**Who it is for**
- A large maker of six-axis industrial robots needs a motor for a main axis of its big arm: a permanent-magnet synchronous servo motor with holding brake and resolver.
- We are its supplier and renegotiate the price every year, so each piece and each assembly step must earn its place. It is a middle-priced product.
- Volume: 20,000 a year.

**What it must do**
- 15.5 N m continuously at 3,000 rpm, 27 N m at stall, 80 N m peak; top speed 5,000 rpm.
- Supply: 600 V link, 19 A at stall, 60 A at peak; 24 V for the brake.
- Hold at least 35 N m without power.
- Shaft end: 2,000 N radial at half its length, 400 N axial.
- With the power off, a fitter can turn the axis by hand without taking the motor apart.

**What it must fit**
- 192 mm frame. Flange with the spigot and bolt circle of IEC 60072 FF215: spigot 180 j6 by 4 mm, four 14 mm holes on a 215 mm circle.
- The robot's pinion plugs into the shaft: internal spline DIN 5480 N25 x 1.25 x 18 x 9H, in a 35 mm end that reaches 43 mm before the flange face.
- At most 250 mm behind the flange face.
- Connections may stand 210 mm from the shaft's axis on one side, and 130 mm on the others.
- The robot's cable plugs: M40 with six poles for power and brake, M23 with twelve for the signals. The power cable must be able to leave forwards, backwards or to either side, as chosen at fitting.

**Where it works**
- Factory air up to 40 °C, IP64, with no cooling air or water.
- At most 26 kg.
- No greasing in service.

**Who makes it**
- A motor works with its own metalworking. Its press delivers one piece a stroke.

# The design

**1. What the numbers ask**

Rated power is 15.5 × 314 rad/s = 4.9 kW. Three cases size the motor: 27 N m at stall for the magnetic circuit, 80 N m for the torque path, and 2,000 N on the shaft end for the bearings. The 250 mm of length has to hold stator, brake, two bearings and resolver, so length is the scarce thing.

**2. How much iron the stall torque needs**

In a 192 mm square, a 176 mm stator leaves 8 mm of housing at the flats. I give it a 112 mm bore. At a shear stress of 20 kPa, which natural cooling should bear, a 70 mm stack gives 20,000 × π/2 × 0.112² × 0.07 = 27.6 N m. A 60 mm stack would give 23.6 N m and fail. An 80 mm stack would take 10 mm more length, and buy copper and magnets for torque that nobody asked for.

Eight poles and 36 slots carry a two-layer winding, designed for 1.45 N m/A warm.
- At 19 A that is 27.5 N m.
- At 3,000 rpm it means 1.45 × 314 / √3 = 263 V between lines, 372 V at the crest, well under 600 V.
- At 5,000 rpm the crest is 620 V, so the inverter must weaken the field near top speed.

**3. Magnets that stay on at 5,000 rpm**

32 arc magnets, 4 mm thick, are glued to a 102 mm core. Each weighs 17.5 g and pulls outward with 0.0175 × 524² × 0.053 = 255 N, or 0.42 MPa on its 605 mm². A 0.4 mm glass bandage takes this without help from the glue: 0.42 × 55 / 0.4 = 58 MPa, where such tape bears several hundred. It leaves 0.6 mm of air to the stator.

**4. Where the brake goes**

Behind the winding is the easy place. But the brake and the rear winding head with its coil links overlap by 26.5 mm as I lay them out. End to end, the motor would reach 253.5 mm and miss the limit. So a 110 mm brake sits inside the head, whose insulation starts at 58.6 mm radius: 3.6 mm clear all round. The bought brake is rated at 43 N m.

**5. Which bearing holds the shaft lengthwise**

The brake's gap is only 0.3 mm. If the front bearing located the shaft, the aluminium housing would outgrow the steel by 126 mm × 12e-6 × 80 K = 0.12 mm, over a third of that gap. So the rear bearing, a 6206 right beside the brake, locates. The front one, a 6208, slides against a wave spring. A shim sets the gap, and one lock nut clamps rear bearing, shim and brake hub together.

With 40.5 mm of overhang on a 142.8 mm span, 2,000 N becomes 2,570 N on the front bearing and 570 N on the rear. Both are sealed and greased for life, with fluororubber lips for the heat.

**6. A shaft with a socket in its end**

The motor's own torque is no trouble. At the relief behind the spline, 35 mm outside and 26 mm inside, it gives 80,000 × 17.5 / 102,500 = 14 MPa, and the 2,000 N bend the shaft with at most 15 MPa; even sharply notched, it bears about 80 in fatigue. 42CrMo4 is chosen because it hardens well under the seal's lip; that hardening isn't in the model yet. At the tail, an 8 mm hexagon socket behind the vent plug lets a fitter turn the axis against the brake. This is the shaft's hardest case in torque: at the thread's relief, 14.4 mm outside and 9.35 mm across the hexagon's corners, 43,000 × 7.2 / 3,470 = 89 MPa; even annealed, the steel yields only at about 240.

**7. A casing in three lengths**

A one-piece cast pot saves a joint. But 1.5° of draft over 134 mm leaves 3.5 mm of extra metal a side to bore away at one end. I take an extruded tube between two die-cast shields. In iron, 7.2 / 2.7 times as heavy, the casing would weigh about 13 kg instead of 5 kg and break the mass limit.

Separate screws at each end would need eight threads in the tube. Four M8 × 160 screws run from the rear shield into the front one and clamp all three. At 7 kN each, friction holds 28,000 × 0.15 × 0.09 = 378 N m against 80. Warm, the pull about doubles to 14 kN, and the 16 mm heads press the casting with about 100 MPa.

The stator is shrunk in with 0.3 mm. About 0.1 mm is left at 120 °C.

**8. Getting the wires out**

Winding, brake and temperature sensor end in sockets that reach through the rear shield's bulkhead as it goes on. Their plugs then lie in one room behind it, with a hatch over those of winding and brake. A bought M40 connector swivels through 270°, so the cable can leave forwards, backwards or to either side. The M23 socket sits on another side, below its sweep.

The swivel twists the leads, and a loose earth lead would pass each pull on to its crimp. So a clip with its own screw grips it 1 mm past the terminal. In the neck the lead runs 5.5 mm off the swivel's axis, and half a turn over 30 mm needs √(30² + 17.3²) = 34.6 mm of it. It is cut with 8 mm of slack there, against the 4.6 mm that the turn takes.

**9. Keeping water out and letting air breathe**

O-rings seal both spigots, and a fluororubber lip runs on the 35 mm shaft. Sponge lies under the cover, flat gaskets under lid and signal socket. A membrane plug in the cover keeps heat from loading the seals with pressure.

**Making, at 20,000 a year**
- Housing: extruded 6063-T6, sawn and bored. Its three seats are cut in one chucking, so that rotor and stator share an axis.
- Shields, cover, lid: die-cast A380, with draft and cored heavy places. Shields are turned at their seats.
- Laminations: stamped from 0.5 mm electrical steel. The rotor disc would fit in the stator's slug, but the press gives one piece a stroke, so it has its own strip.
- Shaft: turned, milled, broached, and ground at its seats.
- End plates, bearing retainer, resolver clamp: stamped.
- Cover and lid gaskets: die-cut. Protective cap: moulded in LDPE.
- Bought: bearings, seals, brake, resolver, magnets, connectors, screws.

**Assembly and service**
1. Stack and weld the stator, wind it, lace on sensor and sockets, and impregnate it.
2. Press pin and dowels into the housing, heat it to 160 °C and drop in the stator.
3. Press end plates and core packet onto the shaft; glue the magnets, wind the bandage, balance.
4. Fit front bearing, brake, retainer, shim and rear bearing. Lock the nut while it is still in the open, then slide on the rear shield and screw retainer and brake to it.
5. Guide the rotor into the stator on a jig. Add spring and front shield, tighten the tie screws, press in the seal.
6. Fit the connectors, screw down the earth lead and its clip, and mate the plugs. Fit the resolver, turn it to electrical zero and clamp it.
7. Close cover, vent and lid.

In service, the lid opens the way to the plugs of winding and brake, the cover to the resolver and the other plugs, and the vent plug to the hand-turning socket.

**Check against the brief**

If the earth lead tears in spite of its clip, a winding fault can make the casing live. Before release, its continuity must be tested while the connector turns from stop to stop.
- 15.5 N m at 3,000 rpm in 40 °C air: to be tested in a heat run.
- 27 N m at stall: 27.5 N m calculated; to be tested.
- 80 N m peak: I estimate 81 N m at 60 A after saturation. That is thin; saturation must be calculated and tested, and the stack lengthened if it falls short.
- 5,000 rpm: needs field weakening; to be tested.
- Holding 35 N m: not shown hot. If the rated 43 N m is a cold value, 100 K more leave about 43 × 0.89² = 34 N m. The maker must guarantee 35 N m hot, or a stronger brake is needed. The brake's release at low voltage when hot has little margin, and its maker must confirm it.
- 2,000 N radial: met as a static load, 2,570 N of the front bearing's 18 kN or so; bearing life to be worked out and tested on the robot's real duty. Without let-up at 3,000 rpm, it would leave the front bearing only about 8,000 h, taking a dynamic rating of 29 kN; if the duty asks more, it must grow.
- 400 N axial: met for strength. The rear bearing takes it between its shoulder and the retainer. Rearward, the wave spring adds 250 N and the closed brake's leaf spring 240 N, 890 N in all, where a 6206 bears about 5 kN. Forward, 400 N beat the wave spring, and the bearing's play widens the brake's gap; its maker must allow this, or the spring be stiffer.
- Frame, flange, spline and cable plugs: met in nominal size; the fits j6 and 9H are to be gauged.
- Length: met, 227 of 250 mm to the vent plug. The connector turned straight back reaches 245 mm with its cap on.
- Height of connections: met, 189.5 of 210 mm and 114.3 of 130 mm from the axis.
- Cable direction: met, by the swivel's 270°.
- Turning by hand: met, 86 N on a 0.5 m lever at the brake's 43 N m, besides the arm's load.
- Mass: 22 to 24 kg estimated; to be weighed.
- IP64: to be tested.
- No greasing: both bearings are sealed and can't be greased again; how long their grease lasts when hot is to be tested.
- Price: not costed.

Weak spots that stay open:
- The shrink fit changes the shields' seats by a calculated 0.07 mm. The first housings must be gauged with their stators in.
- Phase and sensor sockets enter their grommets unseen, guided by chamfers.
- The root of the front shield's ears freezes slowly in the die, and the castings keep some sharp inside corners. Before release, the ears must be load-tested, and cored or rounded where they crack.
- The brake hub's 0.01 mm press fit may come out loose; its key and the lock nut then carry it.

design.py (build123d, millimetres) builds the pieces and their assembly, and ends with product, the parts list, where each made piece names the folder of its shop programs. Its other words: bodies: what moves as one, the first standing still; joins: how the copies of a body hold; joints: a tree, each at 0 in the pose drawn; after: joints that move first; holds_by: the pair that keeps a setting, or hand, or load; flexible: thin and springy; stops: copies that meet at the end of a range; cables: drawn only; order: each copy with the way it comes from, and how far; show: about six seconds of the product at work; flexes: a piece that bends as the hinge; part_of: the larger machine; in_place: wound, tied or threaded where it sits; yearly: how many are made in a year; spec: the ratings, loads, sizes and flows of such a product; drives: what moves each axis; tolerances: datums, sizes and fits that matter, by piece. Part 1 of 3:

FILE: design.py
"""Permanent-magnet servo motor for a robot's main axis: 192 mm frame, holding brake, resolver.

The shaft runs along x, with the flange face at x = 0. Pieces on the motor's axis are built along their own z, with y up.
"""
import functools
import math

from build123d import *


# Outside: stations along the shaft
SIDE = 192
AXIS_HEIGHT = SIDE / 2
FLANGE_T = 12
FRONT_SEAM = -20
HOUSING_L = 134
REAR_SEAM = FRONT_SEAM - HOUSING_L
REAR_L = 52
REAR_FACE = REAR_SEAM - REAR_L
STUB_END = 43

# Outline of the body: four flats, with a channel at each corner for the flange bolts
FLAT = 124
CHANNEL_FLOOR_R = 94
EDGE_R = 3
CREASE_R = 4

EAR_R = 20
SPIGOT_D, SPIGOT_L = 180, 4
BOLT_CIRCLE, BOLT_HOLE, BOLT_CHAMFER = 215, 14, 0.5
SPOT_D, SPOT_DEPTH, SPOT_CORNER_R = 26, 0.4, 1.5  # the corner radius runs out of the face, and leaves no square edge
NOTCH_W, NOTCH_DEPTH = 21, 6

# Eight holes beside the channels: tie screws in the side lobes, cover screws in the upper and lower ones
LOBE_FAR, LOBE_NEAR = 86, 54
TIE_PLACES = [(a * LOBE_FAR, b * LOBE_NEAR) for a, b in ((1, 1), (-1, 1), (-1, -1), (1, -1))]
COVER_PLACES = [(a * LOBE_NEAR, b * LOBE_FAR) for a, b in ((1, 1), (-1, 1), (-1, -1), (1, -1))]
TIE_D, TIE_L, TIE_HOLE = 8, 160, 9
EXTRUDED_HOLE = 10
TIE_SEAT = 7.5  # of the rear shield, left under the head
TIE_HEAD_D, TIE_HEAD_H = 16, 6  # ISO 14583 pan head; 14 kN press the casting with 100 MPa
TIE_THREAD_L, TIE_RECESS_D, TIE_RECESS_DEPTH = 28, 7.95, 3  # hexalobular socket 45
POCKET_SIDE, POCKET_FLOOR, POCKET_R, POCKET_SQUARE = 75, 45.5, 9, 40

# Die casting
STOCK = 0.5
SKIN_DRAFT, SHORT_DRAFT, CORE_DRAFT, RIM_DRAFT, PIN_DRAFT, POCKET_DRAFT = 0.7, 1.5, 1.5, 2, 3, 4  # degrees
RIB_T, INSIDE_R = 4, 0.8
LEAD_IN = 0.8

# Housing's bores and the shields' spigots
FRONT_BORE, STATOR_D, REAR_BORE = 174, 176, 178
EXTRUDED_BORE = 171
COAXIAL = 0.04  # the three seats are bored in one chucking
INNER_SPIGOT_L, SPIGOT_PLAY, SPIGOT_WALL, SPIGOT_LEAD_L = 8, 0.01, 4, 1.5
# The shrunk-in stator opens the front seat and closes the rear one; each spigot is a transition fit in its seat as it then stands
FRONT_SEAT_OPENS, REAR_SEAT_CLOSES = 0.07, 0.07
FRONT_SPIGOT_D, REAR_SPIGOT_D = FRONT_BORE + FRONT_SEAT_OPENS - SPIGOT_PLAY, REAR_BORE - REAR_SEAT_CLOSES - SPIGOT_PLAY
CORD, RING_GROOVE_DEPTH, RING_GROOVE_W, RING_GROOVE_AT = 2, 1.5, 2.65, 2.5
DOWEL_AT, DOWEL_D, DOWEL_L, DOWEL_OUT = (91, 45), 4, 10, 4  # ISO 2338; one in each end of the housing clocks its shield
DOWEL_SEAT, DOWEL_HOLE = (3.98, 8), (4.3, 4.5)  # diameter and depth, in the housing and in a shield

# Stator: 36 slots, 8 poles, two-layer lap winding with two paths of six coils a phase, for 1.45 N m/A when warm and 3,000 rpm on a 600 V link;
# from 4,400 rpm up to the limit of 5,000 the inverter weakens the field
SHEET, SHEETS = 0.5, 140
STACK_L = SHEET * SHEETS
STACK_FRONT = -38
STACK_REAR = STACK_FRONT - STACK_L
STACK_MID = STACK_FRONT - STACK_L / 2
STATOR_BORE, SHRINK_FIT = 112, 0.3  # shrunk in at 160 C; at 120 C there is 0.1 left, which holds 800 N m
SLOTS, COIL_SPAN = 36, 4
SLOT_PITCH = 360 / SLOTS
TOOTH_W, SLOT_MOUTH = 5.2, 2.5
TIP_R, SHOULDER_R, WEDGE_R, LAYER_R, SLOT_FLOOR_R, SLOT_CORNER = 57, 58, 59.6, 69.5, 77.5, 1.5  # the layers have equal areas, filled to 75%
SEAMS, SEAM_R = 6, 2  # grooves for the stack's weld seams
# A pin in the housing's bore runs in a groove along the whole stack, and clocks it as it drops in
GUIDE_PIN_L, GUIDE_PIN_IN, GUIDE_PIN_AT, GUIDE_PLAY = 8, 1.5, STACK_REAR + 4, 0.2
LINER_T, LINER_OUT, STRIP_OUT, LAYER_GAP = 0.3, 3, 8, 0.7
PAPER_T, PAPER_IN = 0.25, 1  # phase insulation in the heads, and how far it stands inside the coils
COIL_OUT, COIL_SLANT, COIL_NOSE = 4, 14, 6
HEAD_L = COIL_OUT + COIL_SLANT + COIL_NOSE
TAPE_T, TAPE_W = 0.6, 11
COIL_OUTER_R = SLOT_FLOOR_R - LINER_T
JUMPER_R, JUMPER_W, JUMPER_T = 71, 12, 6
SENSOR_L, SENSOR_W, SENSOR_T, SENSOR_ANGLE = 6, 4, 2.5, 270
SENSOR_SLEEVE_T, SENSOR_SLEEVE_L = 0.75, 20
SENSOR_R = COIL_OUTER_R + SENSOR_SLEEVE_T + SENSOR_T / 2

# Rotor
POLES, MAGNETS_IN_ROW = 8, 4
CORE_D, MAGNET_T, MAGNET_ARC, BANDAGE_T = 102, 4, 36, 0.4
MAGNET_L = STACK_L / MAGNETS_IN_ROW
PIP_H, PIP_PLAY = 1, 0.1
WINDOW_CIRCLE, WINDOW_D = 66, 13
END_PLATE_D, END_PLATE_T, END_PLATE_LEAD_IN = 108, 3, 0.6

# Bearings and seal: bore, outside, width
FRONT_BEARING, REAR_BEARING, SEAL = (40, 80, 18), (30, 62, 16), (35, 52, 7)
FRONT_BEARING_AT = FRONT_SEAM - INNER_SPIGOT_L
NIP = 0.2  # by which the rear bearing and the resolver's rim stand proud, so that their clamp rings squeeze them
REAR_SEAT_L = REAR_BEARING[2] - NIP
REAR_BEARING_AT = REAR_SEAM - REAR_SEAT_L
GAP_SHIM = (30.1, 42, 1)  # DIN 988; its thickness is chosen to set the brake's gap
WAVE_OD, WAVE_ID, WAVE_T, WAVE_H = 79.5, 69, 0.8, 3  # free height 6.5, 250 N as fitted
WEB_FRONT, WEB_REAR = -2, FRONT_BEARING_AT + FRONT_BEARING[2] + WAVE_H
SEAL_AT, SEAL_LAND_D = -3.5, 46
HUB_WALL, FLOAT_PLAY = 5, 0.02
RETAINER_OD, RETAINER_ID, RETAINER_T, RETAINER_CIRCLE = 98, 56, 4, 86
RETAINER_TAP, RETAINER_HOLE = 4, 4.8
RETAINER_TAB_W, RETAINER_TAB_L, RETAINER_TAB_ANGLE, RETAINER_PLAY = 8, 4, 20, 0.2  # the tab lies in the brake's back, so that the screws find their threads
TAB_WASHER_T, LOCK_NUT_D, LOCK_NUT_T, LOCK_PITCH = 1.25, 45, 7, 1.5  # MB6 and KM6

# Front shield's ribs and cored pockets
FRONT_RIBS, FRONT_RIB_H = 8, 3
RIM_WALL, RIM_CORNER_WALL, RIM_CHANNEL_FLOOR, RIM_POCKET_W, RIM_POCKET_FLOOR = 2.8, 2.2, -8.5, 76, -5
EAR_POCKET_DEPTH, EAR_SLOT_R, EAR_SLOT_L, EAR_SLOT_W = 7, 94, 22, 3.5
EAR_ARC_R, EAR_ARC, EAR_ARC_W = 13.5, 150, 3
DOWEL_CORE_D, DOWEL_CORE_L = 3.7, 10.5

BRAKE_D, BRAKE_L, BRAKE_BODY_L, BRAKE_BORE = 110, 42.5, 31, 58
BRAKE_FLANGE_D, BRAKE_FLANGE_T, BRAKE_CIRCLE = 132, 7, 118
BRAKE_TAP, BRAKE_HOLE = 6, 6.6
INNER_POLE_D, OUTER_POLE_BORE, BYPASS_GAP = 74, 101, 0.5
BRAKE_RECESS, BRAKE_BACK_T, BRAKE_MAGNET_T, BRAKE_MAGNET_BORE, POLE_WEB_T = 5.5, 11.5, 1.5, 82, 4.5
BRAKE_COIL_AT, BRAKE_COIL_SUNK = BRAKE_BACK_T + BRAKE_MAGNET_T + POLE_WEB_T, 0.5
BRAKE_LEAD_AT = BRAKE_COIL_AT + 1.5
BRAKE_GAP, ARMATURE_T, LEAF_T, LEAF_W = 0.3, 6, 0.8, 16
BRAKE_HUB_D, BRAKE_STOP_D, BRAKE_HUB_L = 50, 62, BRAKE_L - NIP - GAP_SHIM[2]  # the lock nut clamps the hub, through the bearing and the shim
RIVETS, RIVET_CIRCLE, RIVET_D, RIVET_HEAD_D, RIVET_HEAD_T = 4, 88, 5, 9, 1.5  # so many in the hub, and as many in the armature
BRAKE_DISC_T = BRAKE_L - BRAKE_BODY_L - ARMATURE_T - BRAKE_GAP - LEAF_T
BRAKE_FRONT = REAR_SEAM + BRAKE_L
KEY = (10, 8, 22, 5)  # DIN 6885 A: width, height, length, depth in the shaft
KEY_AT = BRAKE_FRONT - BRAKE_HUB_L / 2

# Resolver, size 21
RESOLVER_D, RESOLVER_L, RESOLVER_BORE, RESOLVER_ROTOR_D = 52, 26, 17, 32
RESOLVER_RIM_D, RESOLVER_RIM_T, RESOLVER_OUT = 55, 3, 2
RESOLVER_AT = REAR_FACE - NIP - RESOLVER_OUT
CLAMP_OD, CLAMP_ID, CLAMP_T, CLAMP_CIRCLE, CLAMP_HOLE = 76, 50, 1.5, 66, 4.5
CLAMP_SLOT_L, CLAMP_TAB_W, CLAMP_TAB_L, CLAMP_TAB_ANGLE, SPANNER_HOLE = 9, 4, 2.5, 30, 3  # the ring is keyed to the stator, and trims it by 4 degrees each way
RESOLVER_KEY, RESOLVER_KEY_AT = (3, 3, 10, 1.8), RESOLVER_AT + 16  # DIN 6885 A, in line with the magnets
RESOLVER_SOCKET_ANGLE, RESOLVER_SOCKET_R, RESOLVER_SOCKET_L = 270, 23.5, 6

# Shaft
STUB_D = SEAL[0]
COLLAR_D, CORE_SEAT_D, BRAKE_SEAT_D = 49, 45, 35
BEARING_FIT, CORE_FIT, SLIP_FIT = 0.01, 0.05, 0.02
END_PLATE_FIT = 0.09  # of which the aluminium keeps 0.04 at 110 C
END_PLATE_BORE = CORE_SEAT_D + CORE_FIT - END_PLATE_FIT
COLLAR_AT = STACK_FRONT + END_PLATE_T
BRAKE_SEAT_END = BRAKE_FRONT - BRAKE_HUB_L + 1
TAIL_THREAD_D, TAIL_PITCH, TAIL_NUT_T, TAIL_NUT_AF = 16, 1, 8, 24  # ISO 4035
SHAFT_TAIL = RESOLVER_AT - TAIL_NUT_T - 0.8
THREAD_END = RESOLVER_AT + RESOLVER_L
RELIEF_W, RELIEF_D, RELIEF_AT = 2.5, 27.6, REAR_BEARING_AT + 2.6  # under the bearing's end, so that the tab washer sits on the full thread
TAIL_RELIEF_D, TAIL_RELIEF_AT = 14.4, RESOLVER_AT + 3
HEX_AF, HEX_L, HEX_PILOT, HEX_MOUTH_D = 8.1, 10, (8.2, 14), 10  # for an 8 mm key, to turn the axis against the brake without power
GROOVE_W, GROOVE_DEPTH = 6, 2.5  # for the tabs of laminations and lock washer
SPLINE_TEETH, SPLINE_MINOR, SPLINE_MAJOR, SPLINE_L = 18, 22.5, 25, 28  # DIN 5480 N25 x 1.25 x 18 x 9H
SPLINE_MODULE, SPLINE_SPACE, SPLINE_ANGLE = 1.25, 2.64, 30
SPLINE_RELIEF_D, SPLINE_RELIEF_W = 26, 5
DRAW_TAP = (8, 16, 22)  # thread, its depth, drilled depth

# Rear shield's inside
BULKHEAD_T, ROOM_R, ROOM_FLAT = 5, 86, 90.5
ROOM_SIDE_W, ROOM_TOP_W, ROOM_LOBES, ROOM_CORNER = 79, 93, (113, 154), 3
PILOT_H, PILOT_WALL, PILOT_PLAY = 3, 4, 0.1
REAR_RIB_ANGLES, REAR_RIB_H, REAR_RIB_END = (15, 165, 195, 255, 285, 345), 14, 96
LOBE_CORE_D, LOBE_CORE_L = 9, 39
DIMPLE_AT, DIMPLE_D, DIMPLE_DEPTH = (74.5, 56.5), 6, 5.5
LOBE_RELIEF_AT, LOBE_RELIEF_D, LOBE_RELIEF_DEPTH = 90, 5, 8
RIB_RELIEF_AT, RIB_RELIEF_L, RIB_RELIEF_W = 92.3, 8, 3
ROOM_BAY_AT, ROOM_BAY_R, TUBE_WALL = (62, 51), 8, 4.5
EARTH_AT, EARTH_BOSS_D, EARTH_BOSS_H, EARTH_TAP, EARTH_ANGLE = (57.3, 31.5), 11, 12, (5, 11, 14), 122
LEAD_CLIP_AT, LEAD_CLIP_W, LEAD_CLIP_REACH = (53.17, 51.32), 8, 7  # its screw stands beside the earth lead, just past the terminal
CLAMP_BOSS_D, CLAMP_TAP = 8, (4, 10, 13)
RETAINER_PLACES = [(p.position.X, p.position.Y) for p in PolarLocations(RETAINER_CIRCLE / 2, 4, 45)]
BRAKE_PLACES = [(p.position.X, p.position.Y) for p in PolarLocations(BRAKE_CIRCLE / 2, 4)]
CLAMP_PLACES = [(p.position.X, p.position.Y) for p in PolarLocations(CLAMP_CIRCLE / 2, 3, 90)]
BOLT_PLACES = [(p.position.X, p.position.Y) for p in PolarLocations(BOLT_CIRCLE / 2, 4, 45)]

# Keyed plugs inside the rear shield: length, width and depth of the nose. Their sockets reach through the bulkhead as the shield goes on
PHASE_PLUG, BRAKE_PLUG, SENSOR_PLUG, RESOLVER_PLUG = (17.5, 5.4, 8), (6.5, 3.5, 6), (4.5, 2.5, 5), (9, 3, 4)
PLUG_GRIP, PLUG_SHOULDER, PLUG_RIB, SOCKET_WALL, WIRE_ENTRY = 7, 0.8, 0.5, 1.2, 4
PHASE_PITCH, BRAKE_PITCH = 5.7, 3
SOCKETS_ANGLE, PHASE_SOCKET_R, SOCKET_MOUTHS = 112, 76, REAR_SEAM - 12
GROMMET_WALL, GROMMET_RIM, GROMMET_RIM_T, SOCKET_PLAY = 1.3, 1.2, 1.5, 0.4

# The fittings on the rear shield
FITTINGS_AT = -178
POWER_Y, SIGNAL_Y = 27, -24.5
PAD_HEIGHT, PAD_MARGIN, PAD_R = 95, 1.5, 5.5
POWER_SQUARE, POWER_SCREWS, POWER_WINDOW_D, POWER_TAP = 28, 22.6, 21, (3, 8, 10.5)
LID_W, LID_L, LID_H, LID_R, LID_WALL = 34, 53, 10.5, 4.5, 2.5
LID_SCREWS, LID_SEAT_H, LID_SCALLOP_R, LID_TAP = (23.5, 42), 4.5, 4.8, (4, 8, 10)
HATCH_W, HATCH_L, HATCH_DEPTH, POWER_WINDOW_DEPTH = 26, 29, 7, 15.5
SOCKET_SQUARE, SOCKET_SCREWS, SOCKET_T, SOCKET_D, SOCKET_H, SOCKET_TAIL = 25, 19.8, 3, 23, 18.5, 8  # M23, on the far side
SOCKET_HOLE_D, SOCKET_TAP, SOCKET_RIB_W, SOCKET_RIB_FLOOR = 20, (2.5, 7.5, 9), 6.5, 83
SOCKET_PIN_RINGS = ((6, 9), (2.3, 3))  # radius and count
SCREW_RIB_W, SCREW_RIB_FLOOR, LID_CORE_DEPTH = 8, 81.5, 8
GASKET_T, GASKET_FITTED = 1, 0.8  # under the lid and under the socket

# Rear cover
SPONGE_T, SPONGE_FITTED, SPONGE_WEB, COVER_STOP_D = 2, 1.3, 3.2, 8  # four screws can only squeeze sponge along the long sides
COVER_T, COVER_WALL, COVER_HOLE, COVER_TAP = 3.7, 3, 5.5, 5
DOME_D, DOME_H = 94, 10
VENT_D, VENT_PITCH, VENT_L, VENT_AF, VENT_HEAD_T, VENT_BOSS_D, VENT_BOSS_H = 16, 1.5, 5, 22, 4, 26, 2  # over the shaft's hexagon
VENT_RING, VENT_BORE, VENT_HOLE = (17, 1.5), 9, 1.2
LIP_H, LIP_PLAY = 3.5, 0.5

# Power connector, M40 x 1.5, from the middle of its pad
BASE_H, BASE_SEAT_H, BASE_SCALLOP_R = 20, 4, 3.1
SWIVEL_D, NECK_D, NECK_BORE = 23, 28, 16
BARREL_HEIGHT, ELBOW_D, ELBOW_BACK, ELBOW_FRONT = 61, 53, -16, 30
SPINE_W, SPINE_FOOT, SPINE_TOP_BACK, SPINE_TOP_FRONT, SPINE_END_R = 18, 82, 94.5, 88.5, 6
BACK_RIB_W, BACK_RIB_FOOT = 9, 31
BARREL_FOOT, BARREL_TOP = BARREL_HEIGHT - ELBOW_D / 2, BARREL_HEIGHT + ELBOW_D / 2
# The bend from neck to barrel, as elliptical sections: x and z on its inner side, x and z on its outer side, and the width
BEND_ROWS = [(NECK_D / 2, BASE_H, -NECK_D / 2, BASE_H, NECK_D), (NECK_D / 2, 25, -NECK_D / 2, 26, NECK_D), (14.5, 29, -14.5, 33, 31), (15.5, 32, -9, 42, 38),
             (17, 34, -5, 53, 47), (19, BARREL_FOOT, -7, 67, 52), (21, BARREL_FOOT, -13, 80, ELBOW_D), (23, BARREL_FOOT, -16, BARREL_TOP, ELBOW_D),
             (25, BARREL_FOOT, -3, BARREL_TOP, ELBOW_D), (27, BARREL_FOOT, 13, BARREL_TOP, ELBOW_D), (ELBOW_FRONT - 1, BARREL_FOOT, ELBOW_FRONT - 1, BARREL_TOP, ELBOW_D)]
NECK_BORE_H, CARRIER_FROM, CARRIER_TO = 30, 26, 42
BEND_ROOM_ROWS = [(7.5, NECK_BORE_H - 3, -7.5, NECK_BORE_H - 3, 15), (10, 32, -11, 33, 22), (12, 36, -6, 42, 30), (14, 38, -2, 54, 39), (17, 38, -4, 69, 45),
                  (20, 38, -7, 84, 46), (22, 38, 8, 84, 46), (CARRIER_FROM - 2, 38, CARRIER_FROM - 2, 84, 46)]
WAIST_D, COLLAR_RING_D, COLLAR_RING_AT, BARREL_AT = 49, 54, 35, 37
BARREL_D, BARREL_L, NOSE_D, NOSE_L, BARREL_BORE = 43, 20, 40, 7, 35
PANEL_ANGLE, PANEL_AT, PANEL_L, PANEL_W, PANEL_H = 53, 13.5, 29, 11, 0.7
SPINE_SCREWS_AT, SPINE_JOINT_AT = (5, 17.5), 21.5
LOCK_WAYS, BARREL_GROOVES_AT = 6, (1.2, 3.8)
POWER_PINS = {"U": (-9.5, -5), "V": (0, -10.5), "W": (9.5, -5), "earth": (0, 1.5)}
BRAKE_PINS = {"plus": (-6, 9), "minus": (6, 9)}
POWER_LEAD_D, BRAKE_LEAD_D, LEAD_CIRCLE = 3.4, 1.6, 11
LEAD_ANGLES = {"V": 0, "W": 60, "minus": 120, "earth": 180, "plus": 240, "U": 300}  # in the connector's neck
POWER_PIN_D, BRAKE_PIN_D, PIN_TAIL, PIN_TIP = 3.6, 2, 22, 51
CAP_D, CAP_H, CAP_WALL, CAP_PLUG_L, CAP_FIT, CAP_TAPER, CAP_TAB_H, CAP_TAB_ARC = 39.5, 5, 1.5, 5, 0.3, 0.25, 5, 120

# Coarse metric threads
TAP_DRILL = {2.5: 2.05, 3: 2.5, 4: 3.3, 5: 4.2, 6: 5, 8: 6.8}
PITCH = {2.5: 0.45, 3: 0.5, 4: 0.7, 5: 0.8, 6: 1, 8: 1.25}

MIN_Z = (Align.CENTER, Align.CENTER, Align.MIN)
MAX_Z = (Align.CENTER, Align.CENTER, Align.MAX)


def lean(depth, angle):
    """How far a face with that draft moves over that depth."""
    return depth * math.tan(math.radians(angle))


def polar(radius, angle):
    return radius * math.cos(math.radians(angle)), radius * math.sin(math.radians(angle))


def outline(points, plane=Plane.XZ):
    """A face through corners (u, v) or (u, v, radius); by default the half section (r, z) of a round piece."""
    with BuildSketch(plane) as face:
        Polygon(*[p[:2] for p in points], align=None)
        for u, v, radius in (p for p in points if len(p) == 3):
            fillet(face.vertices().sort_by_distance((u, v, 0))[0], radius)
    return face.sketch


def ring_section(inner_d, outer_d, z0, z1, edge=0):
    """Half section of a ring, with its four edges chamfered."""
    with BuildSketch(Plane.XZ) as face:
        with Locations((inner_d / 2, min(z0, z1))):
            Rectangle((outer_d - inner_d) / 2, abs(z1 - z0), align=Align.MIN)
        if edge:
            chamfer(face.vertices(), edge)
    return face.sketch


def drilled_section(tap):
    """Half section of a blind tapped hole, down from z = 0."""
    d, depth, drilled = tap
    core = TAP_DRILL[d] / 2
    return outline([(0, 0), (0, -drilled - lean(core, 31)), (core, -drilled), (core, -depth), (d / 2, -depth), (d / 2, 0)])


def tapped_hole(tap):
    with BuildPart() as hole:
        revolve(drilled_section(tap), Axis.Z)
    return hole.part


def plain_hole(size):
    """A blind hole of that diameter and depth, down from z = 0, with the drill's point."""
    r, depth = size[0] / 2, size[1]
    with BuildPart() as hole:
        revolve(outline([(0, 0), (0, -depth - lean(r, 31)), (r, -depth), (r, 0)]), Axis.Z)
    return hole.part


def facing_back(z, at=(0, 0)):
    return Plane((*at, z), x_dir=(1, 0, 0), z_dir=(0, 0, -1))


def body_outline(z=0, inset=0):
    with BuildSketch(Plane.XY.offset(z)) as face:
        Rectangle(SIDE - 2 * inset, FLAT - 2 * inset)
        Rectangle(FLAT - 2 * inset, SIDE - 2 * inset)
        Circle(CHANNEL_FLOOR_R - inset)
        fillet([v for v in face.vertices() if math.hypot(v.X, v.Y) < CHANNEL_FLOOR_R + 1], CREASE_R + inset)
        fillet([v for v in face.vertices() if math.hypot(v.X, v.Y) > AXIS_HEIGHT + EAR_R / 2], EDGE_R - inset)
    return face.sketch


def pocket_outlines(z=0, inset=0):
    """The four pockets for the tie screws' heads."""
    with BuildSketch(Plane.XY.offset(z)) as faces:
        with GridLocations(2 * POCKET_SIDE + POCKET_SQUARE, 2 * POCKET_FLOOR + POCKET_SQUARE, 2, 2):
            RectangleRounded(POCKET_SQUARE + 2 * inset, POCKET_SQUARE + 2 * inset, POCKET_R + inset)
    return faces.sketch


def room_outline(z=0, grown=0):
    """The room behind the rear shield's bulkhead."""
    with BuildSketch(Plane.XY.offset(z)) as face:
        Circle(ROOM_R + grown)
        Rectangle(2 * (ROOM_FLAT + grown), ROOM_SIDE_W + 2 * grown)
        Rectangle(ROOM_TOP_W + 2 * grown, 2 * (ROOM_FLAT + grown))
        Rectangle(*(size + 2 * grown for size in ROOM_LOBES))
        with GridLocations(2 * ROOM_BAY_AT[0], 2 * ROOM_BAY_AT[1], 2, 2):  # thins the wall between each pocket and its channel
            Circle(ROOM_BAY_R + grown)
        corners = [v for v in face.vertices() if math.hypot(v.X, v.Y) > CHANNEL_FLOOR_R]
        fillet([v for v in face.vertices() if v not in corners], ROOM_CORNER - grown)
        fillet([face.vertices().sort_by_distance(v)[0] for v in corners], ROOM_CORNER + grown)
    return face.sketch


def spigot_section(spigot_d, bore, z, way):
    """What is turned off a shield's joint face at z and off its spigot, which points along way."""
    r, floor = spigot_d / 2, bore / 2 - RING_GROOVE_DEPTH
    far = RING_GROOVE_AT + RING_GROOVE_W
    corners = [(SIDE, 0), (r, 0), (r, RING_GROOVE_AT), (floor, RING_GROOVE_AT), (floor, far), (r, far),
               (r, INNER_SPIGOT_L - SPIGOT_LEAD_L), (r - LEAD_IN, INNER_SPIGOT_L), (SIDE, INNER_SPIGOT_L)]
    return outline([(u, z + way * v) for u, v in corners])


# ---------------------------------------------------------------- Casing

def rim_channel():
    """Cored from the front shield's joint face, between its spigot and its outer wall; the tie screws' bosses stand in it."""
    z, floor, inner = FRONT_SEAM - STOCK, RIM_CHANNEL_FLOOR, FRONT_BORE / 2 + 2 * STOCK
    depth = floor - z
    with BuildPart() as channel:
        with BuildSketch(Plane.XY.offset(z)) as face:
            Rectangle(SIDE - 2 * RIM_WALL, FLAT - 2 * RIM_WALL)
            Rectangle(FLAT - 2 * RIM_WALL, SIDE - 2 * RIM_WALL)
            Circle(CHANNEL_FLOOR_R - RIM_CORNER_WALL)
            with GridLocations(2 * (LOBE_FAR + TIE_D), 2 * (LOBE_NEAR + TIE_D), 2, 2):
                Rectangle(4 * TIE_D, 4 * TIE_D, mode=Mode.SUBTRACT)
            fillet(face.vertices(), 2.5)
        extrude(amount=depth, taper=RIM_DRAFT)
        with BuildSketch(Plane.XY.offset(z)):  # the dowel's boss
            with Locations([(DOWEL_AT[0] - DOWEL_D, DOWEL_AT[1] - DOWEL_D)]):
                RectangleRounded(4 * DOWEL_D, 4 * DOWEL_D, 3, align=Align.MIN)
        extrude(amount=depth, taper=-RIM_DRAFT, mode=Mode.SUBTRACT)
        fillet(channel.faces().sort_by(Axis.Z)[-1].edges(), INSIDE_R)
        root = inner + lean(depth, RIM_DRAFT)  # the spigot's root is bevelled
        revolve(outline([(0, z), (inner, z), (root, floor - INSIDE_R), (root + INSIDE_R, floor), (0, floor)]), Axis.Z, mode=Mode.SUBTRACT)
    return channel.part


def rim_pockets(z, grown=0):
    """Where the channel runs deeper, along each flat."""
    wall = RIM_WALL + 1 - grown
    with BuildSketch(Plane.XY.offset(z)) as pockets:
        Rectangle(SIDE - 2 * wall, RIM_POCKET_W + 2 * grown)
        Rectangle(RIM_POCKET_W + 2 * grown, SIDE - 2 * wall)
        Circle(FRONT_BORE / 2 + 2 * STOCK + 1 - grown, mode=Mode.SUBTRACT)
        fillet(pockets.vertices(), 2 + grown)
    return pockets.sketch


def ear_pockets(z):
    """Cored from the flange face, inward and outward of each bolt's boss."""
    with BuildSketch(Plane.XY.offset(z)) as pockets:
        with PolarLocations(EAR_SLOT_R, 4, 45):
            SlotOverall(EAR_SLOT_L, EAR_SLOT_W, rotation=90)
        with PolarLocations(BOLT_CIRCLE / 2, 4, 45):
            SlotArc(Edge.make_circle(EAR_ARC_R, start_angle=-EAR_ARC / 2, end_angle=EAR_ARC / 2), EAR_ARC_W)
    return pockets.sketch


@functools.cache
def front_shield_casting():
    end, seam = FRONT_BEARING_AT, FRONT_SEAM - STOCK
    hub_r, nose_r, wall_r = FRONT_BEARING[1] / 2 + HUB_WALL, SEAL[1] / 2 + HUB_WALL, FRONT_BORE / 2 - SPIGOT_WALL
    deep, shallow = lean(WEB_REAR - end, 2.2), lean(SPIGOT_L - WEB_FRONT, POCKET_DRAFT)
    with BuildPart() as casting:
        with BuildSketch(Plane.XY.offset(-FLANGE_T)):
            RectangleRounded(SIDE, SIDE, EAR_R)
        extrude(amount=FLANGE_T + STOCK, taper=SHORT_DRAFT)
        extrude(body_outline(-FLANGE_T), amount=FLANGE_T + seam, taper=SHORT_DRAFT)
        with Locations((0, 0, STOCK)):
            Cone(SPIGOT_D / 2 + STOCK + 0.2, SPIGOT_D / 2 + STOCK, SPIGOT_L - STOCK, align=MIN_Z)
        with Locations((0, 0, seam)):
            Cone(FRONT_BORE / 2 + STOCK, FRONT_BORE / 2 + STOCK + 0.25, seam - end, align=MAX_Z)
        # The recess in the flange, the room for the winding head, and the cored hub
        recess_r = SPIGOT_D / 2 - SPIGOT_WALL
        revolve(outline([(nose_r, SPIGOT_L), (nose_r + shallow, WEB_FRONT, 1.5), (recess_r - shallow, WEB_FRONT, 1.5), (recess_r, SPIGOT_L)]), Axis.Z, mode=Mode.SUBTRACT)
        revolve(outline([(hub_r, end), (wall_r, end), (wall_r - deep, WEB_REAR, 2), (hub_r + deep, WEB_REAR, 2)]), Axis.Z, mode=Mode.SUBTRACT)
        seat, seal, land = FRONT_BEARING[1] / 2 - 0.3, SEAL[1] / 2 - 0.3, SEAL_LAND_D / 2 - 0.3
        revolve(outline([(0, end), (seat, end), (seat - deep, WEB_REAR - STOCK, 1), (land - 0.4, WEB_REAR - STOCK), (land, SEAL_AT + STOCK),
                         (seal - shallow, SEAL_AT + STOCK, 1), (seal, SPIGOT_L), (0, SPIGOT_L)]), Axis.Z, mode=Mode.SUBTRACT)
        with BuildSketch(Plane.XY.offset(WEB_REAR + 1)):
            with PolarLocations((hub_r + wall_r) / 2, FRONT_RIBS):
                Rectangle(wall_r - hub_r + 4, RIB_T + 0.5)
        extrude(amount=-FRONT_RIB_H - 1, taper=5)
        # Notches in the flange face, in which the tie screws end
        with BuildSketch(Plane.XY.offset(STOCK)):
            for u, v in TIE_PLACES:
                with Locations((u + math.copysign(NOTCH_W / 2, u), v)):
                    SlotOverall(2 * NOTCH_W, NOTCH_W)
                with Locations((v, u + math.copysign(NOTCH_W / 2, u))):
                    SlotOverall(2 * NOTCH_W, NOTCH_W, rotation=90)
        extrude(amount=-NOTCH_DEPTH - STOCK, taper=POCKET_DRAFT, mode=Mode.SUBTRACT)
        add(rim_channel(), mode=Mode.SUBTRACT)
        extrude(rim_pockets(RIM_CHANNEL_FLOOR - INSIDE_R), amount=RIM_POCKET_FLOOR - RIM_CHANNEL_FLOOR + INSIDE_R, taper=PIN_DRAFT, mode=Mode.SUBTRACT)
        extrude(ear_pockets(STOCK - EAR_POCKET_DEPTH), amount=EAR_POCKET_DEPTH, taper=-POCKET_DRAFT, mode=Mode.SUBTRACT)
        # Cored leads for the drills
        with Locations([(u, v, -FLANGE_T) for u, v in BOLT_PLACES]):
            Cone(BOLT_HOLE / 2 - 1, BOLT_HOLE / 2 - 0.35, FLANGE_T + STOCK, align=MIN_Z, mode=Mode.SUBTRACT)
        with Locations([(u, v, STOCK) for u, v in BOLT_PLACES]):  # their mouths in the flange face are cast with the chamfer
            Cone(BOLT_HOLE / 2 - 1, BOLT_HOLE / 2 + BOLT_CHAMFER + STOCK, 1 + BOLT_CHAMFER + STOCK, align=MAX_Z, mode=Mode.SUBTRACT)
        with Locations([(u, v, seam) for u, v in TIE_PLACES]):
            Cone(3.1, 2.4, -NOTCH_DEPTH - seam, align=MIN_Z, mode=Mode.SUBTRACT)
        with Locations((*DOWEL_AT, seam)):  # runs on under the dowel, and hollows its boss
            Cone(DOWEL_CORE_D / 2, DOWEL_CORE_D / 2 - lean(DOWEL_CORE_L, PIN_DRAFT), DOWEL_CORE_L, align=MIN_Z, mode=Mode.SUBTRACT)
    return casting.part


def front_hub_bore():
    """(r, z) through the front shield's hub, from the inside out."""
    end, seat, seal, land = FRONT_BEARING_AT, (FRONT_BEARING[1] + FLOAT_PLAY) / 2, SEAL[1] / 2, SEAL_LAND_D / 2
    return [(seat + LEAD_IN, end), (seat, end + LEAD_IN), (seat, WEB_REAR), (land, WEB_REAR), (land, SEAL_AT), (seal, SEAL_AT), (seal, SPIGOT_L - 1), (seal + 0.4, SPIGOT_L)]


def spot_face():
    """The seat of a flange bolt's washer, with its floor at z = 0."""
    r, h = SPOT_D / 2, 2 * SPOT_CORNER_R
    with BuildPart() as seat:
        revolve(outline([(0, -h), (r, -h), (r, 0, SPOT_CORNER_R), (0, 0)]), Axis.Z)
    return seat.part


def make_front_shield():
    r = SPIGOT_D / 2
    with BuildPart() as shield:
        add(front_shield_casting())
        revolve(outline([(r, 0), (SIDE, 0), (SIDE, SPIGOT_L), (r - LEAD_IN, SPIGOT_L), (r, SPIGOT_L - LEAD_IN)]), Axis.Z, mode=Mode.SUBTRACT)
        revolve(spigot_section(FRONT_SPIGOT_D, FRONT_BORE, FRONT_SEAM, -1), Axis.Z, mode=Mode.SUBTRACT)
        revolve(outline([(0, FRONT_BEARING_AT), *front_hub_bore(), (0, SPIGOT_L)]), Axis.Z, mode=Mode.SUBTRACT)
        with Locations(BOLT_PLACES):
            Hole(BOLT_HOLE / 2)
        with Locations([(u, v, SPOT_DEPTH - FLANGE_T) for u, v in BOLT_PLACES]):
            add(spot_face(), mode=Mode.SUBTRACT)
            Cone(BOLT_HOLE / 2 + BOLT_CHAMFER, BOLT_HOLE / 2 - 1, 1 + BOLT_CHAMFER, align=MIN_Z, mode=Mode.SUBTRACT)
        with Locations(TIE_PLACES):
            Hole(TIE_D / 2)
        with Locations(facing_back(FRONT_SEAM, DOWEL_AT)):
            add(plain_hole(DOWEL_HOLE), mode=Mode.SUBTRACT)
    return shield.part


def housing_section():
    with BuildSketch() as section:
        add(body_outline())
        Circle(EXTRUDED_BORE / 2, mode=Mode.SUBTRACT)
        with Locations(TIE_PLACES + COVER_PLACES):
            Circle(EXTRUDED_HOLE / 2, mode=Mode.SUBTRACT)
    return section.sketch


def housing_bore():
    """(r, z) from the rear face: the rear spigot's seat, the stator's seat with its shoulder, the front spigot's seat."""
    rear, stator, front, shoulder = REAR_BORE / 2, STATOR_D / 2, FRONT_BORE / 2, STACK_FRONT - REAR_SEAM
    return [(rear + LEAD_IN, 0), (rear, SPIGOT_LEAD_L), (rear, INNER_SPIGOT_L + 1), (stator, INNER_SPIGOT_L + 3), (stator, shoulder), (front, shoulder),
            (front, HOUSING_L - SPIGOT_LEAD_L), (front + LEAD_IN, HOUSING_L)]


def make_housing():
    with BuildPart() as housing:
        extrude(housing_section(), amount=HOUSING_L)
        revolve(outline([(0, 0), *housing_bore(), (0, HOUSING_L)]), Axis.Z, mode=Mode.SUBTRACT)
        with BuildSketch(Plane.XZ):
            with Locations((0, GUIDE_PIN_AT - REAR_SEAM)):
                Circle(DOWEL_SEAT[0] / 2)
        extrude(amount=AXIS_HEIGHT, mode=Mode.SUBTRACT)
        with Locations(facing_back(0, DOWEL_AT), Plane((*DOWEL_AT, HOUSING_L))):
            add(plain_hole(DOWEL_SEAT), mode=Mode.SUBTRACT)
    return housing.part


FITTINGS_Z = FITTINGS_AT - REAR_SEAM
POWER_PAD = Plane((POWER_Y, PAD_HEIGHT, FITTINGS_Z), x_dir=(0, 0, 1), z_dir=(0, 1, 0))
SIGNAL_PAD = Plane((SIGNAL_Y, PAD_HEIGHT, FITTINGS_Z), x_dir=(0, 0, 1), z_dir=(0, 1, 0))
SOCKET_PAD = Plane((PAD_HEIGHT, 0, FITTINGS_Z), x_dir=(0, 0, 1), z_dir=(1, 0, 0))


def rear_shield_side_cores(reach=2):
    """What the die's slide forms: the window under the power connector and the hatch under the lid."""
    with BuildPart() as cores:
        with BuildSketch(POWER_PAD.offset(-POWER_WINDOW_DEPTH)):
            Circle(POWER_WINDOW_D / 2 - lean(POWER_WINDOW_DEPTH, PIN_DRAFT))
        extrude(amount=POWER_WINDOW_DEPTH + reach, taper=-PIN_DRAFT)
        with BuildSketch(SIGNAL_PAD.offset(-HATCH_DEPTH)):
            RectangleRounded(HATCH_W, HATCH_L, 2.5)
        extrude(amount=HATCH_DEPTH + reach, taper=-POCKET_DRAFT)
        with Locations(SIGNAL_PAD.offset(-LID_CORE_DEPTH)):
            with GridLocations(*LID_SCREWS, 2, 2):  # leads for the lid's screws
                Cone(1.15, 1.15 + lean(LID_CORE_DEPTH + reach, PIN_DRAFT), LID_CORE_DEPTH + reach, align=MIN_Z)
            with Locations((0, -LID_SCREWS[1] / 2)):  # lightens the lobe
                Cone(1.9, 1.9 + lean(LID_CORE_DEPTH + reach, PIN_DRAFT), LID_CORE_DEPTH + reach, align=MIN_Z)
    return cores.part


@functools.cache
def rear_shield_blank():
    """The rear casting without what the slide forms."""
    end, floor = -REAR_L - STOCK, -BULKHEAD_T
    depth = floor - end
    seat_r, tube_r = REAR_BEARING[1] / 2 + HUB_WALL, RESOLVER_D / 2 + TUBE_WALL
    step = -REAR_BEARING[2] - 1
    with BuildPart() as room:
        extrude(room_outline(end, lean(depth, CORE_DRAFT)), amount=depth, taper=CORE_DRAFT)
        fillet(room.faces().sort_by(Axis.Z)[-1].edges(), 1.5)
    with BuildPart() as casting:
        extrude(body_outline(STOCK), amount=end - STOCK, taper=SKIN_DRAFT)
        extrude(pocket_outlines(end, lean(-TIE_SEAT - end, CORE_DRAFT / 2)), amount=-TIE_SEAT - end, taper=CORE_DRAFT / 2, mode=Mode.SUBTRACT)
        add(room.part, mode=Mode.SUBTRACT)
        # Spigot, the brake's pilot rim, and the hub for bearing and resolver
        outer, inner = REAR_BORE / 2 + STOCK, REAR_BORE / 2 - SPIGOT_WALL
        revolve(outline([(inner - 1.5, STOCK), (outer + 0.25, STOCK), (outer, INNER_SPIGOT_L), (inner, INNER_SPIGOT_L), (inner - 0.45, STOCK + 1)]), Axis.Z)
        rim = BRAKE_FLANGE_D / 2 - STOCK
        revolve(outline([(rim - 0.3, STOCK), (rim + PILOT_WALL + 0.3, STOCK), (rim + PILOT_WALL, PILOT_H), (rim, PILOT_H)]), Axis.Z)
        revolve(outline([(0, end), (tube_r, end), (tube_r + 0.8, step - 4), (seat_r, step), (seat_r + 0.4, floor - 1), (seat_r + 1.4, floor), (0, floor)]), Axis.Z)
        with BuildSketch(Plane.XY.offset(floor)):
            with Locations(CLAMP_PLACES):
                Circle(CLAMP_BOSS_D / 2 + lean(depth, SKIN_DRAFT))
        extrude(amount=-depth, taper=SKIN_DRAFT)
        with BuildSketch(Plane.XY.offset(floor + 1)):
            for angle in REAR_RIB_ANGLES:
                with PolarLocations(seat_r - 2, 1, angle):
                    Rectangle(REAR_RIB_END - seat_r + 2, RIB_T + 1, align=(Align.MIN, Align.CENTER))
        extrude(amount=-REAR_RIB_H - 1, taper=PIN_DRAFT)
        with Locations((*EARTH_AT, floor)):
            Cone(EARTH_BOSS_D / 2, EARTH_BOSS_D / 2 + 0.7, EARTH_BOSS_H + STOCK, align=MAX_Z)
        with Locations((*LEAD_CLIP_AT, floor)):  # its face stays as cast
            Cone(CLAMP_BOSS_D / 2, CLAMP_BOSS_D / 2 + 0.7, EARTH_BOSS_H, align=MAX_Z)
        # Under the fittings: ribs for their screws
        ribs = [(POWER_Y + k * POWER_SCREWS / 2, SCREW_RIB_W) for k in (-1, 1)] + [(SIGNAL_Y + k * LID_SCREWS[1] / 2, SCREW_RIB_W + 1) for k in (-1, 1)]
        with BuildSketch(Plane.XY.offset(floor + 1)):
            for across, width in ribs:
                with Locations((across, SCREW_RIB_FLOOR)):
                    RectangleRounded(width, PAD_HEIGHT - SCREW_RIB_FLOOR, 2.5, align=(Align.CENTER, Align.MIN))
            with Locations([(SOCKET_RIB_FLOOR, k * SOCKET_SCREWS / 2) for k in (-1, 1)]):
                RectangleRounded(PAD_HEIGHT - SOCKET_RIB_FLOOR, SOCKET_RIB_W + 1, 2.5, align=(Align.MIN, Align.CENTER))
        extrude(amount=FITTINGS_Z - LID_W / 2 - 2.5 - floor, taper=CORE_DRAFT)
        # Cored: the hub, the lobes, and the ways for the leads
        seat, tube, shoulder = REAR_BEARING[1] / 2 - 0.3, RESOLVER_D / 2 - 0.3, STOCK - REAR_SEAT_L
        revolve(outline([(0, end), (tube, end), (tube - 1, shoulder), (seat - 0.7, shoulder, 1), (seat, STOCK), (0, STOCK)]), Axis.Z, mode=Mode.SUBTRACT)
        with Locations([(u, v, STOCK) for u, v in COVER_PLACES]):
            Cone(LOBE_CORE_D / 2 - 1.2, LOBE_CORE_D / 2, LOBE_CORE_L + STOCK, align=MAX_Z, mode=Mode.SUBTRACT)
        with Locations([(u, v, end) for u, v in COVER_PLACES]):
            Cone(1.95, 1.3, -end - LOBE_CORE_L, align=MIN_Z, mode=Mode.SUBTRACT)
        with Locations([(u, v, STOCK) for u, v in TIE_PLACES]):
            Cone(TIE_HOLE / 2 - 0.8, TIE_HOLE / 2 - 0.3, TIE_SEAT + STOCK, align=MAX_Z, mode=Mode.SUBTRACT)
        with Locations((*EARTH_AT, floor - EARTH_BOSS_H - STOCK)):
            Cone(1.9, 1.3, EARTH_TAP[2] - 1, align=MIN_Z, mode=Mode.SUBTRACT)
        extrude(lead_ways(floor), amount=STOCK - floor, taper=-POCKET_DRAFT, mode=Mode.SUBTRACT)
        add(joint_reliefs(), mode=Mode.SUBTRACT)
    return casting.part


def joint_reliefs():
    """Cored from the rear shield's joint face: beside the tie screws, and into the roots of the ribs for the lid's screws."""
    with BuildPart() as reliefs:
        with BuildSketch(Plane.XY.offset(STOCK)):
            with GridLocations(2 * DIMPLE_AT[0], 2 * DIMPLE_AT[1], 2, 2):
                Circle(DIMPLE_D / 2)
            with Locations((SIGNAL_Y + LID_SCREWS[1] / 2, RIB_RELIEF_AT)):
                SlotOverall(RIB_RELIEF_L, RIB_RELIEF_W)
        extrude(amount=-DIMPLE_DEPTH, taper=POCKET_DRAFT)
        with BuildSketch(Plane.XY.offset(STOCK)):
            with Locations((SIGNAL_Y - LID_SCREWS[1] / 2, LOBE_RELIEF_AT)):
                Circle(LOBE_RELIEF_D / 2)
        extrude(amount=-LOBE_RELIEF_DEPTH, taper=POCKET_DRAFT)
    return reliefs.part


def socket_outline(plug, grown=0, z=0):
    with BuildSketch(Plane.XY.offset(z)) as face:
        SlotOverall(plug[0] + 2 * (SOCKET_WALL + grown), plug[1] + 2 * (SOCKET_WALL + grown), rotation=90)
    return face.sketch


def lead_ways(z, grown=0):
    """The bulkhead's windows for the three sockets, at their narrow end."""
    with BuildSketch(Plane.XY.offset(z)) as ways:
        for plug, radius, angle, margin in ((PHASE_PLUG, PHASE_SOCKET_R, SOCKETS_ANGLE, GROMMET_WALL), (BRAKE_PLUG, BRAKE_CIRCLE / 2, SOCKETS_ANGLE, SOCKET_PLAY),
                                            (SENSOR_PLUG, SENSOR_R, SENSOR_ANGLE, GROMMET_WALL)):
            with PolarLocations(radius, 1, angle):
                add(socket_outline(plug, margin + grown))
    return ways.sketch


@functools.cache
def rear_shield_casting():
    with BuildPart() as casting:
        add(rear_shield_blank())
        add(rear_shield_side_cores(), mode=Mode.SUBTRACT)
    return casting.part


def rear_hub_bore():
    """(r, z) through the rear shield from the front: the brake's pilot, the bearing's seat, the resolver's seat."""
    pilot, seat, tube, shoulder = (BRAKE_FLANGE_D + PILOT_PLAY) / 2, REAR_BEARING[1] / 2, (RESOLVER_D + SLIP_FIT) / 2, -REAR_SEAT_L
    rim, rim_floor = RESOLVER_RIM_D / 2 + 0.2, RESOLVER_RIM_T - NIP - REAR_L
    return [(pilot + 0.5, PILOT_H), (pilot, PILOT_H - 0.5), (pilot, 0), (seat + 0.5, 0), (seat, -0.5), (seat, shoulder), (tube, shoulder),
            (tube, rim_floor), (rim, rim_floor), (rim, -REAR_L)]


def make_rear_shield():
    with BuildPart() as shield:
        add(rear_shield_casting())
        split(bisect_by=Plane.XY.offset(-REAR_L))
        revolve(spigot_section(REAR_SPIGOT_D, REAR_BORE, 0, 1), Axis.Z, mode=Mode.SUBTRACT)
        revolve(outline([(0, PILOT_H), *rear_hub_bore(), (0, -REAR_L)]), Axis.Z, mode=Mode.SUBTRACT)
        for places, d in ((TIE_PLACES, TIE_HOLE), (BRAKE_PLACES, BRAKE_HOLE), (RETAINER_PLACES, RETAINER_HOLE), (COVER_PLACES, COVER_TAP)):
            with Locations(places):
                Hole(d / 2)
        with Locations(Plane((0, 0, -REAR_L), z_dir=(0, 0, -1), x_dir=(-1, 0, 0))):
            with Locations(CLAMP_PLACES):
                add(tapped_hole(CLAMP_TAP), mode=Mode.SUBTRACT)
        with Locations(Plane((*EARTH_AT, -BULKHEAD_T - EARTH_BOSS_H), z_dir=(0, 0, -1))):
            Cylinder(EARTH_BOSS_D, 1, align=MIN_Z, mode=Mode.SUBTRACT)  # bare face for the earth terminal
            add(tapped_hole(EARTH_TAP), mode=Mode.SUBTRACT)
        with Locations(Plane((*LEAD_CLIP_AT, -BULKHEAD_T - EARTH_BOSS_H), z_dir=(0, 0, -1))):
            add(tapped_hole(CLAMP_TAP), mode=Mode.SUBTRACT)
        with Locations(DOWEL_AT):
            add(plain_hole(DOWEL_HOLE), mode=Mode.SUBTRACT)
        # Milled pads of the fittings
        for pad, size, screws, tap in ((POWER_PAD, (POWER_SQUARE, POWER_SQUARE), (POWER_SCREWS, POWER_SCREWS), POWER_TAP), (SIGNAL_PAD, (LID_W, LID_L), LID_SCREWS, LID_TAP),
                                       (SOCKET_PAD, (SOCKET_SQUARE, SOCKET_SQUARE), (SOCKET_SCREWS, SOCKET_SCREWS), SOCKET_TAP)):
            with BuildSketch(pad):
                RectangleRounded(size[0] + 2 * PAD_MARGIN, size[1] + 2 * PAD_MARGIN, PAD_R)
            extrude(amount=2, mode=Mode.SUBTRACT)
            with Locations(pad):
                with GridLocations(*screws, 2, 2):
                    add(tapped_hole(tap), mode=Mode.SUBTRACT)
        with Locations(SOCKET_PAD):
            Cylinder(SOCKET_HOLE_D / 2, PAD_HEIGHT - SOCKET_RIB_FLOOR + 1, align=MAX_Z, mode=Mode.SUBTRACT)
    return shield.part


def rear_outline():
    """The rear shield's outline at its rear face."""
    with BuildSketch() as face:
        add(body_outline(inset=lean(REAR_L + STOCK, SKIN_DRAFT)))
        add(pocket_outlines(inset=lean(REAR_L - TIE_SEAT, CORE_DRAFT / 2)), mode=Mode.SUBTRACT)
        fillet([v for v in face.vertices() if abs(v.X) > POCKET_SIDE - 2 and min(abs(abs(v.X) - AXIS_HEIGHT), abs(abs(v.Y) - FLAT / 2)) < 1], 1)
    return face.sketch


ROOM_GROWN = lean(REAR_L - BULKHEAD_T, CORE_DRAFT)
LIP_R = ROOM_R + ROOM_GROWN - LIP_PLAY


def make_cover_gasket():
    with BuildPart() as gasket:
        with BuildSketch():
            add(rear_outline())
            add(room_outline(grown=ROOM_GROWN), mode=Mode.SUBTRACT)
            with Locations(COVER_PLACES):
                Circle(COVER_STOP_D / 2 + SPONGE_WEB)
                Circle(COVER_STOP_D / 2 + 0.1, mode=Mode.SUBTRACT)
        extrude(amount=SPONGE_T)
    return gasket.part

def cover_room(grown=0):
    """Half section of the cover's hollow."""
    dome, top, inner, lip = DOME_D / 2 + grown, COVER_WALL - COVER_T - DOME_H - grown, COVER_WALL - COVER_T - grown, LIP_R - COVER_WALL + grown
    return outline([(0, top), (dome - 6, top, 2), (dome - 2, inner, 4), (lip - 0.5, inner, 1), (lip, LIP_H), (0, LIP_H)])


VENT_FACE = -COVER_T - DOME_H - VENT_BOSS_H


@functools.cache
def rear_cover_casting():
    dome, top = DOME_D / 2, -COVER_T - DOME_H
    with BuildPart() as cover:
        extrude(rear_outline(), amount=-COVER_T, taper=PIN_DRAFT)
        revolve(outline([(0, top), (dome - 4, top, 4), (dome, -COVER_T, 2), (dome + 5, -COVER_T), (dome + 5, 0), (0, 0)]), Axis.Z)
        revolve(outline([(0, 0), (LIP_R, 0), (LIP_R - 0.2, LIP_H - LEAD_IN), (LIP_R - LEAD_IN, LIP_H), (0, LIP_H)]), Axis.Z)
        revolve(cover_room(), Axis.Z, mode=Mode.SUBTRACT)
        with Locations(COVER_PLACES):
            Cone(COVER_STOP_D / 2, COVER_STOP_D / 2 - 0.05, SPONGE_FITTED, align=MIN_Z)  # the screws clamp on these stops
            Cone(COVER_HOLE / 2, COVER_HOLE / 2 + 0.05, SPONGE_FITTED, align=MIN_Z, mode=Mode.SUBTRACT)
            Cone(COVER_HOLE / 2 + 0.35, COVER_HOLE / 2, COVER_T, align=MAX_Z, mode=Mode.SUBTRACT)
        boss, core = VENT_BOSS_D / 2, (VENT_D - VENT_PITCH) / 2 - 0.3
        revolve(outline([(0, VENT_FACE), (boss, VENT_FACE, INSIDE_R), (boss + 0.3, top, INSIDE_R), (boss + 2, top), (boss + 2, top + 1), (0, top + 1)]), Axis.Z)
        with Locations((0, 0, VENT_FACE)):
            Cone(core, core - 0.45, VENT_BOSS_H + COVER_WALL, align=MIN_Z, mode=Mode.SUBTRACT)
    return cover.part


def make_rear_cover():
    with BuildPart() as cover:
        add(rear_cover_casting())
        Hole(VENT_D / 2)
    return cover.part


def make_vent_plug():
    """Its membrane lets the motor breathe, so that heat puts no pressure on the cover; unscrewed, it opens the way to the shaft's hexagon."""
    r, (bore, cord) = VENT_D / 2, VENT_RING
    with BuildPart() as plug:
        with BuildSketch():
            RegularPolygon(VENT_AF / 2, 6, major_radius=False)
        extrude(amount=VENT_HEAD_T)
        revolve(outline([(0, -VENT_L), (r - LEAD_IN, -VENT_L), (r, LEAD_IN - VENT_L), (r, 0), (0, 0)]), Axis.Z)
        revolve(ring_section(bore - 0.6, bore + 2 * cord + 0.6, 0, 0.77 * cord), Axis.Z, mode=Mode.SUBTRACT)
        with Locations((0, 0, 1.4)):
            Cylinder(VENT_BORE / 2, VENT_L + 1.4, align=MAX_Z, mode=Mode.SUBTRACT)  # up to the membrane
        with Locations((0, 0, VENT_HEAD_T - 1.5)):
            Cylinder(VENT_BORE / 2, VENT_HOLE + 0.3, mode=Mode.SUBTRACT)
            for angle in (0, 60, 120):
                Cylinder(VENT_HOLE / 2, VENT_AF + 1, rotation=(90, angle, 0), mode=Mode.SUBTRACT)
    return plug.part


def lid_room(grown=0):
    between = [pitch - 2 * (LID_SCALLOP_R + LID_WALL) for pitch in LID_SCREWS]
    with BuildPart() as room:
        for w, h in ((LID_W - 2 * LID_WALL - 1, between[1]), (between[0] + 1, LID_L - 2 * LID_WALL - 1)):
            with BuildSketch():
                RectangleRounded(w + 2 * grown, h + 2 * grown, 2.5 + grown)
            extrude(amount=LID_H - LID_WALL + grown, taper=3.5)
        fillet(room.faces().sort_by(Axis.Z)[-1].edges(), INSIDE_R)
    return room.part


def make_signal_lid():
    """Closes the hatch over the winding's and the brake's plugs; it stays on in service."""
    with BuildPart() as lid:
        with BuildSketch():
            RectangleRounded(LID_W, LID_L, LID_R)
        extrude(amount=LID_H, taper=2)
        fillet(lid.faces().sort_by(Axis.Z)[-1].edges(), 1.5)
        with BuildSketch(Plane.XY.offset(LID_H + 1)):
            with GridLocations(LID_SCREWS[0] + 8, LID_SCREWS[1] + 8, 2, 2):
                RectangleRounded(8 + 2 * LID_SCALLOP_R, 8 + 2 * LID_SCALLOP_R, LID_SCALLOP_R)
        extrude(amount=LID_SEAT_H - LID_H - 1, taper=POCKET_DRAFT, mode=Mode.SUBTRACT)
        add(lid_room(), mode=Mode.SUBTRACT)
        with GridLocations(*LID_SCREWS, 2, 2):
            Cone(2.6, 2.25, LID_SEAT_H, align=MIN_Z, mode=Mode.SUBTRACT)
    return lid.part


def make_lid_gasket():
    with BuildPart() as gasket:
        with BuildSketch():
            RectangleRounded(LID_W, LID_L, LID_R)
            RectangleRounded(HATCH_W + 1.5, HATCH_L + 1, 3, mode=Mode.SUBTRACT)
            with GridLocations(*LID_SCREWS, 2, 2):
                Circle(2.1, mode=Mode.SUBTRACT)
        extrude(amount=GASKET_T)
    return gasket.part


# ---------------------------------------------------------------- Stator

def slot_half(r, inset=0):
    """Half the slot's width at that radius, between teeth with parallel sides."""
    return lean(r, SLOT_PITCH / 2) - (TOOTH_W / 2 + inset) / math.cos(math.radians(SLOT_PITCH / 2))


def mirrored(half):
    return [(p[0], -p[1], *p[2:]) for p in half] + half[::-1]


def slot_corners():
    return mirrored([(STATOR_BORE / 2 - 1, SLOT_MOUTH / 2), (TIP_R, SLOT_MOUTH / 2), (SHOULDER_R, slot_half(SHOULDER_R)), (SLOT_FLOOR_R, slot_half(SLOT_FLOOR_R), SLOT_CORNER)])


def stator_rim():
    with BuildSketch() as rim:
        Circle((STATOR_D + SHRINK_FIT) / 2)
        with PolarLocations(STATOR_D / 2, SEAMS, SLOT_PITCH / 2):
            Circle(SEAM_R, mode=Mode.SUBTRACT)
        with Locations((0, -STATOR_D / 2)):
            Rectangle(DOWEL_D + GUIDE_PLAY, 2 * (GUIDE_PIN_IN + GUIDE_PLAY), mode=Mode.SUBTRACT)
    return rim.sketch


def make_stator_lamination():
    with BuildPart() as lamination:
        with BuildSketch():
            add(stator_rim())
            Circle(STATOR_BORE / 2, mode=Mode.SUBTRACT)
            with PolarLocations(0, SLOTS):
                add(outline(slot_corners(), Plane.XY), mode=Mode.SUBTRACT)
        extrude(amount=SHEET)
    return lamination.part


def layer_outline(r0, r1, inset, plane, corner=SLOT_CORNER - LINER_T):
    return outline(mirrored([(r0, slot_half(r0, inset)), (r1, slot_half(r1, inset), corner)]), plane)


def slot_room(inset=0):
    """The slot behind its mouth."""
    with BuildSketch() as room:
        add(outline([p for p in slot_corners() if p[0] >= TIP_R], Plane.XY))
        if inset:
            offset(amount=-inset, kind=Kind.INTERSECTION)
    return room.sketch


def make_slot_liner():
    """Its legs run on under the tooth tips and lap the wedge: 3 mm from wire to iron."""
    with BuildPart() as liner:
        with BuildSketch():
            add(slot_room())
            add(slot_room(LINER_T), mode=Mode.SUBTRACT)
            with Locations((TIP_R, 0)):
                Rectangle(2, SLOT_MOUTH, mode=Mode.SUBTRACT)
        extrude(amount=STACK_L / 2 + LINER_OUT, both=True)
        with BuildSketch():  # the strip that parts the two layers is one with the liner
            with Locations((LAYER_R - LINER_T / 2, 0)):
                Rectangle(LINER_T, 2 * slot_half(LAYER_R, LINER_T / 2))
        extrude(amount=STACK_L / 2 + STRIP_OUT, both=True)
    return liner.part


def make_slot_wedge():
    with BuildPart() as wedge:
        with BuildSketch():
            add(slot_room(LINER_T))
            Rectangle(2 * WEDGE_R, 2 * TOOTH_W, mode=Mode.INTERSECT)
        extrude(amount=STACK_L / 2 + LINER_OUT, both=True)
    return wedge.part


COIL_STRAIGHT, COIL_SWING = STACK_L / 2 + COIL_OUT, COIL_SPAN * SLOT_PITCH / 2
COIL_LAYERS = ((WEDGE_R, LAYER_R - LAYER_GAP / 2, -COIL_SWING), (LAYER_R + LAYER_GAP / 2, COIL_OUTER_R, COIL_SWING))


def slant_planes(angle):
    """Along a coil's leg, from its slot to its nose."""
    return [Plane.XY.offset(COIL_STRAIGHT + COIL_SLANT * k).rotated((0, 0, angle * (1 - k))) for k in (0, 0.5, 1)]
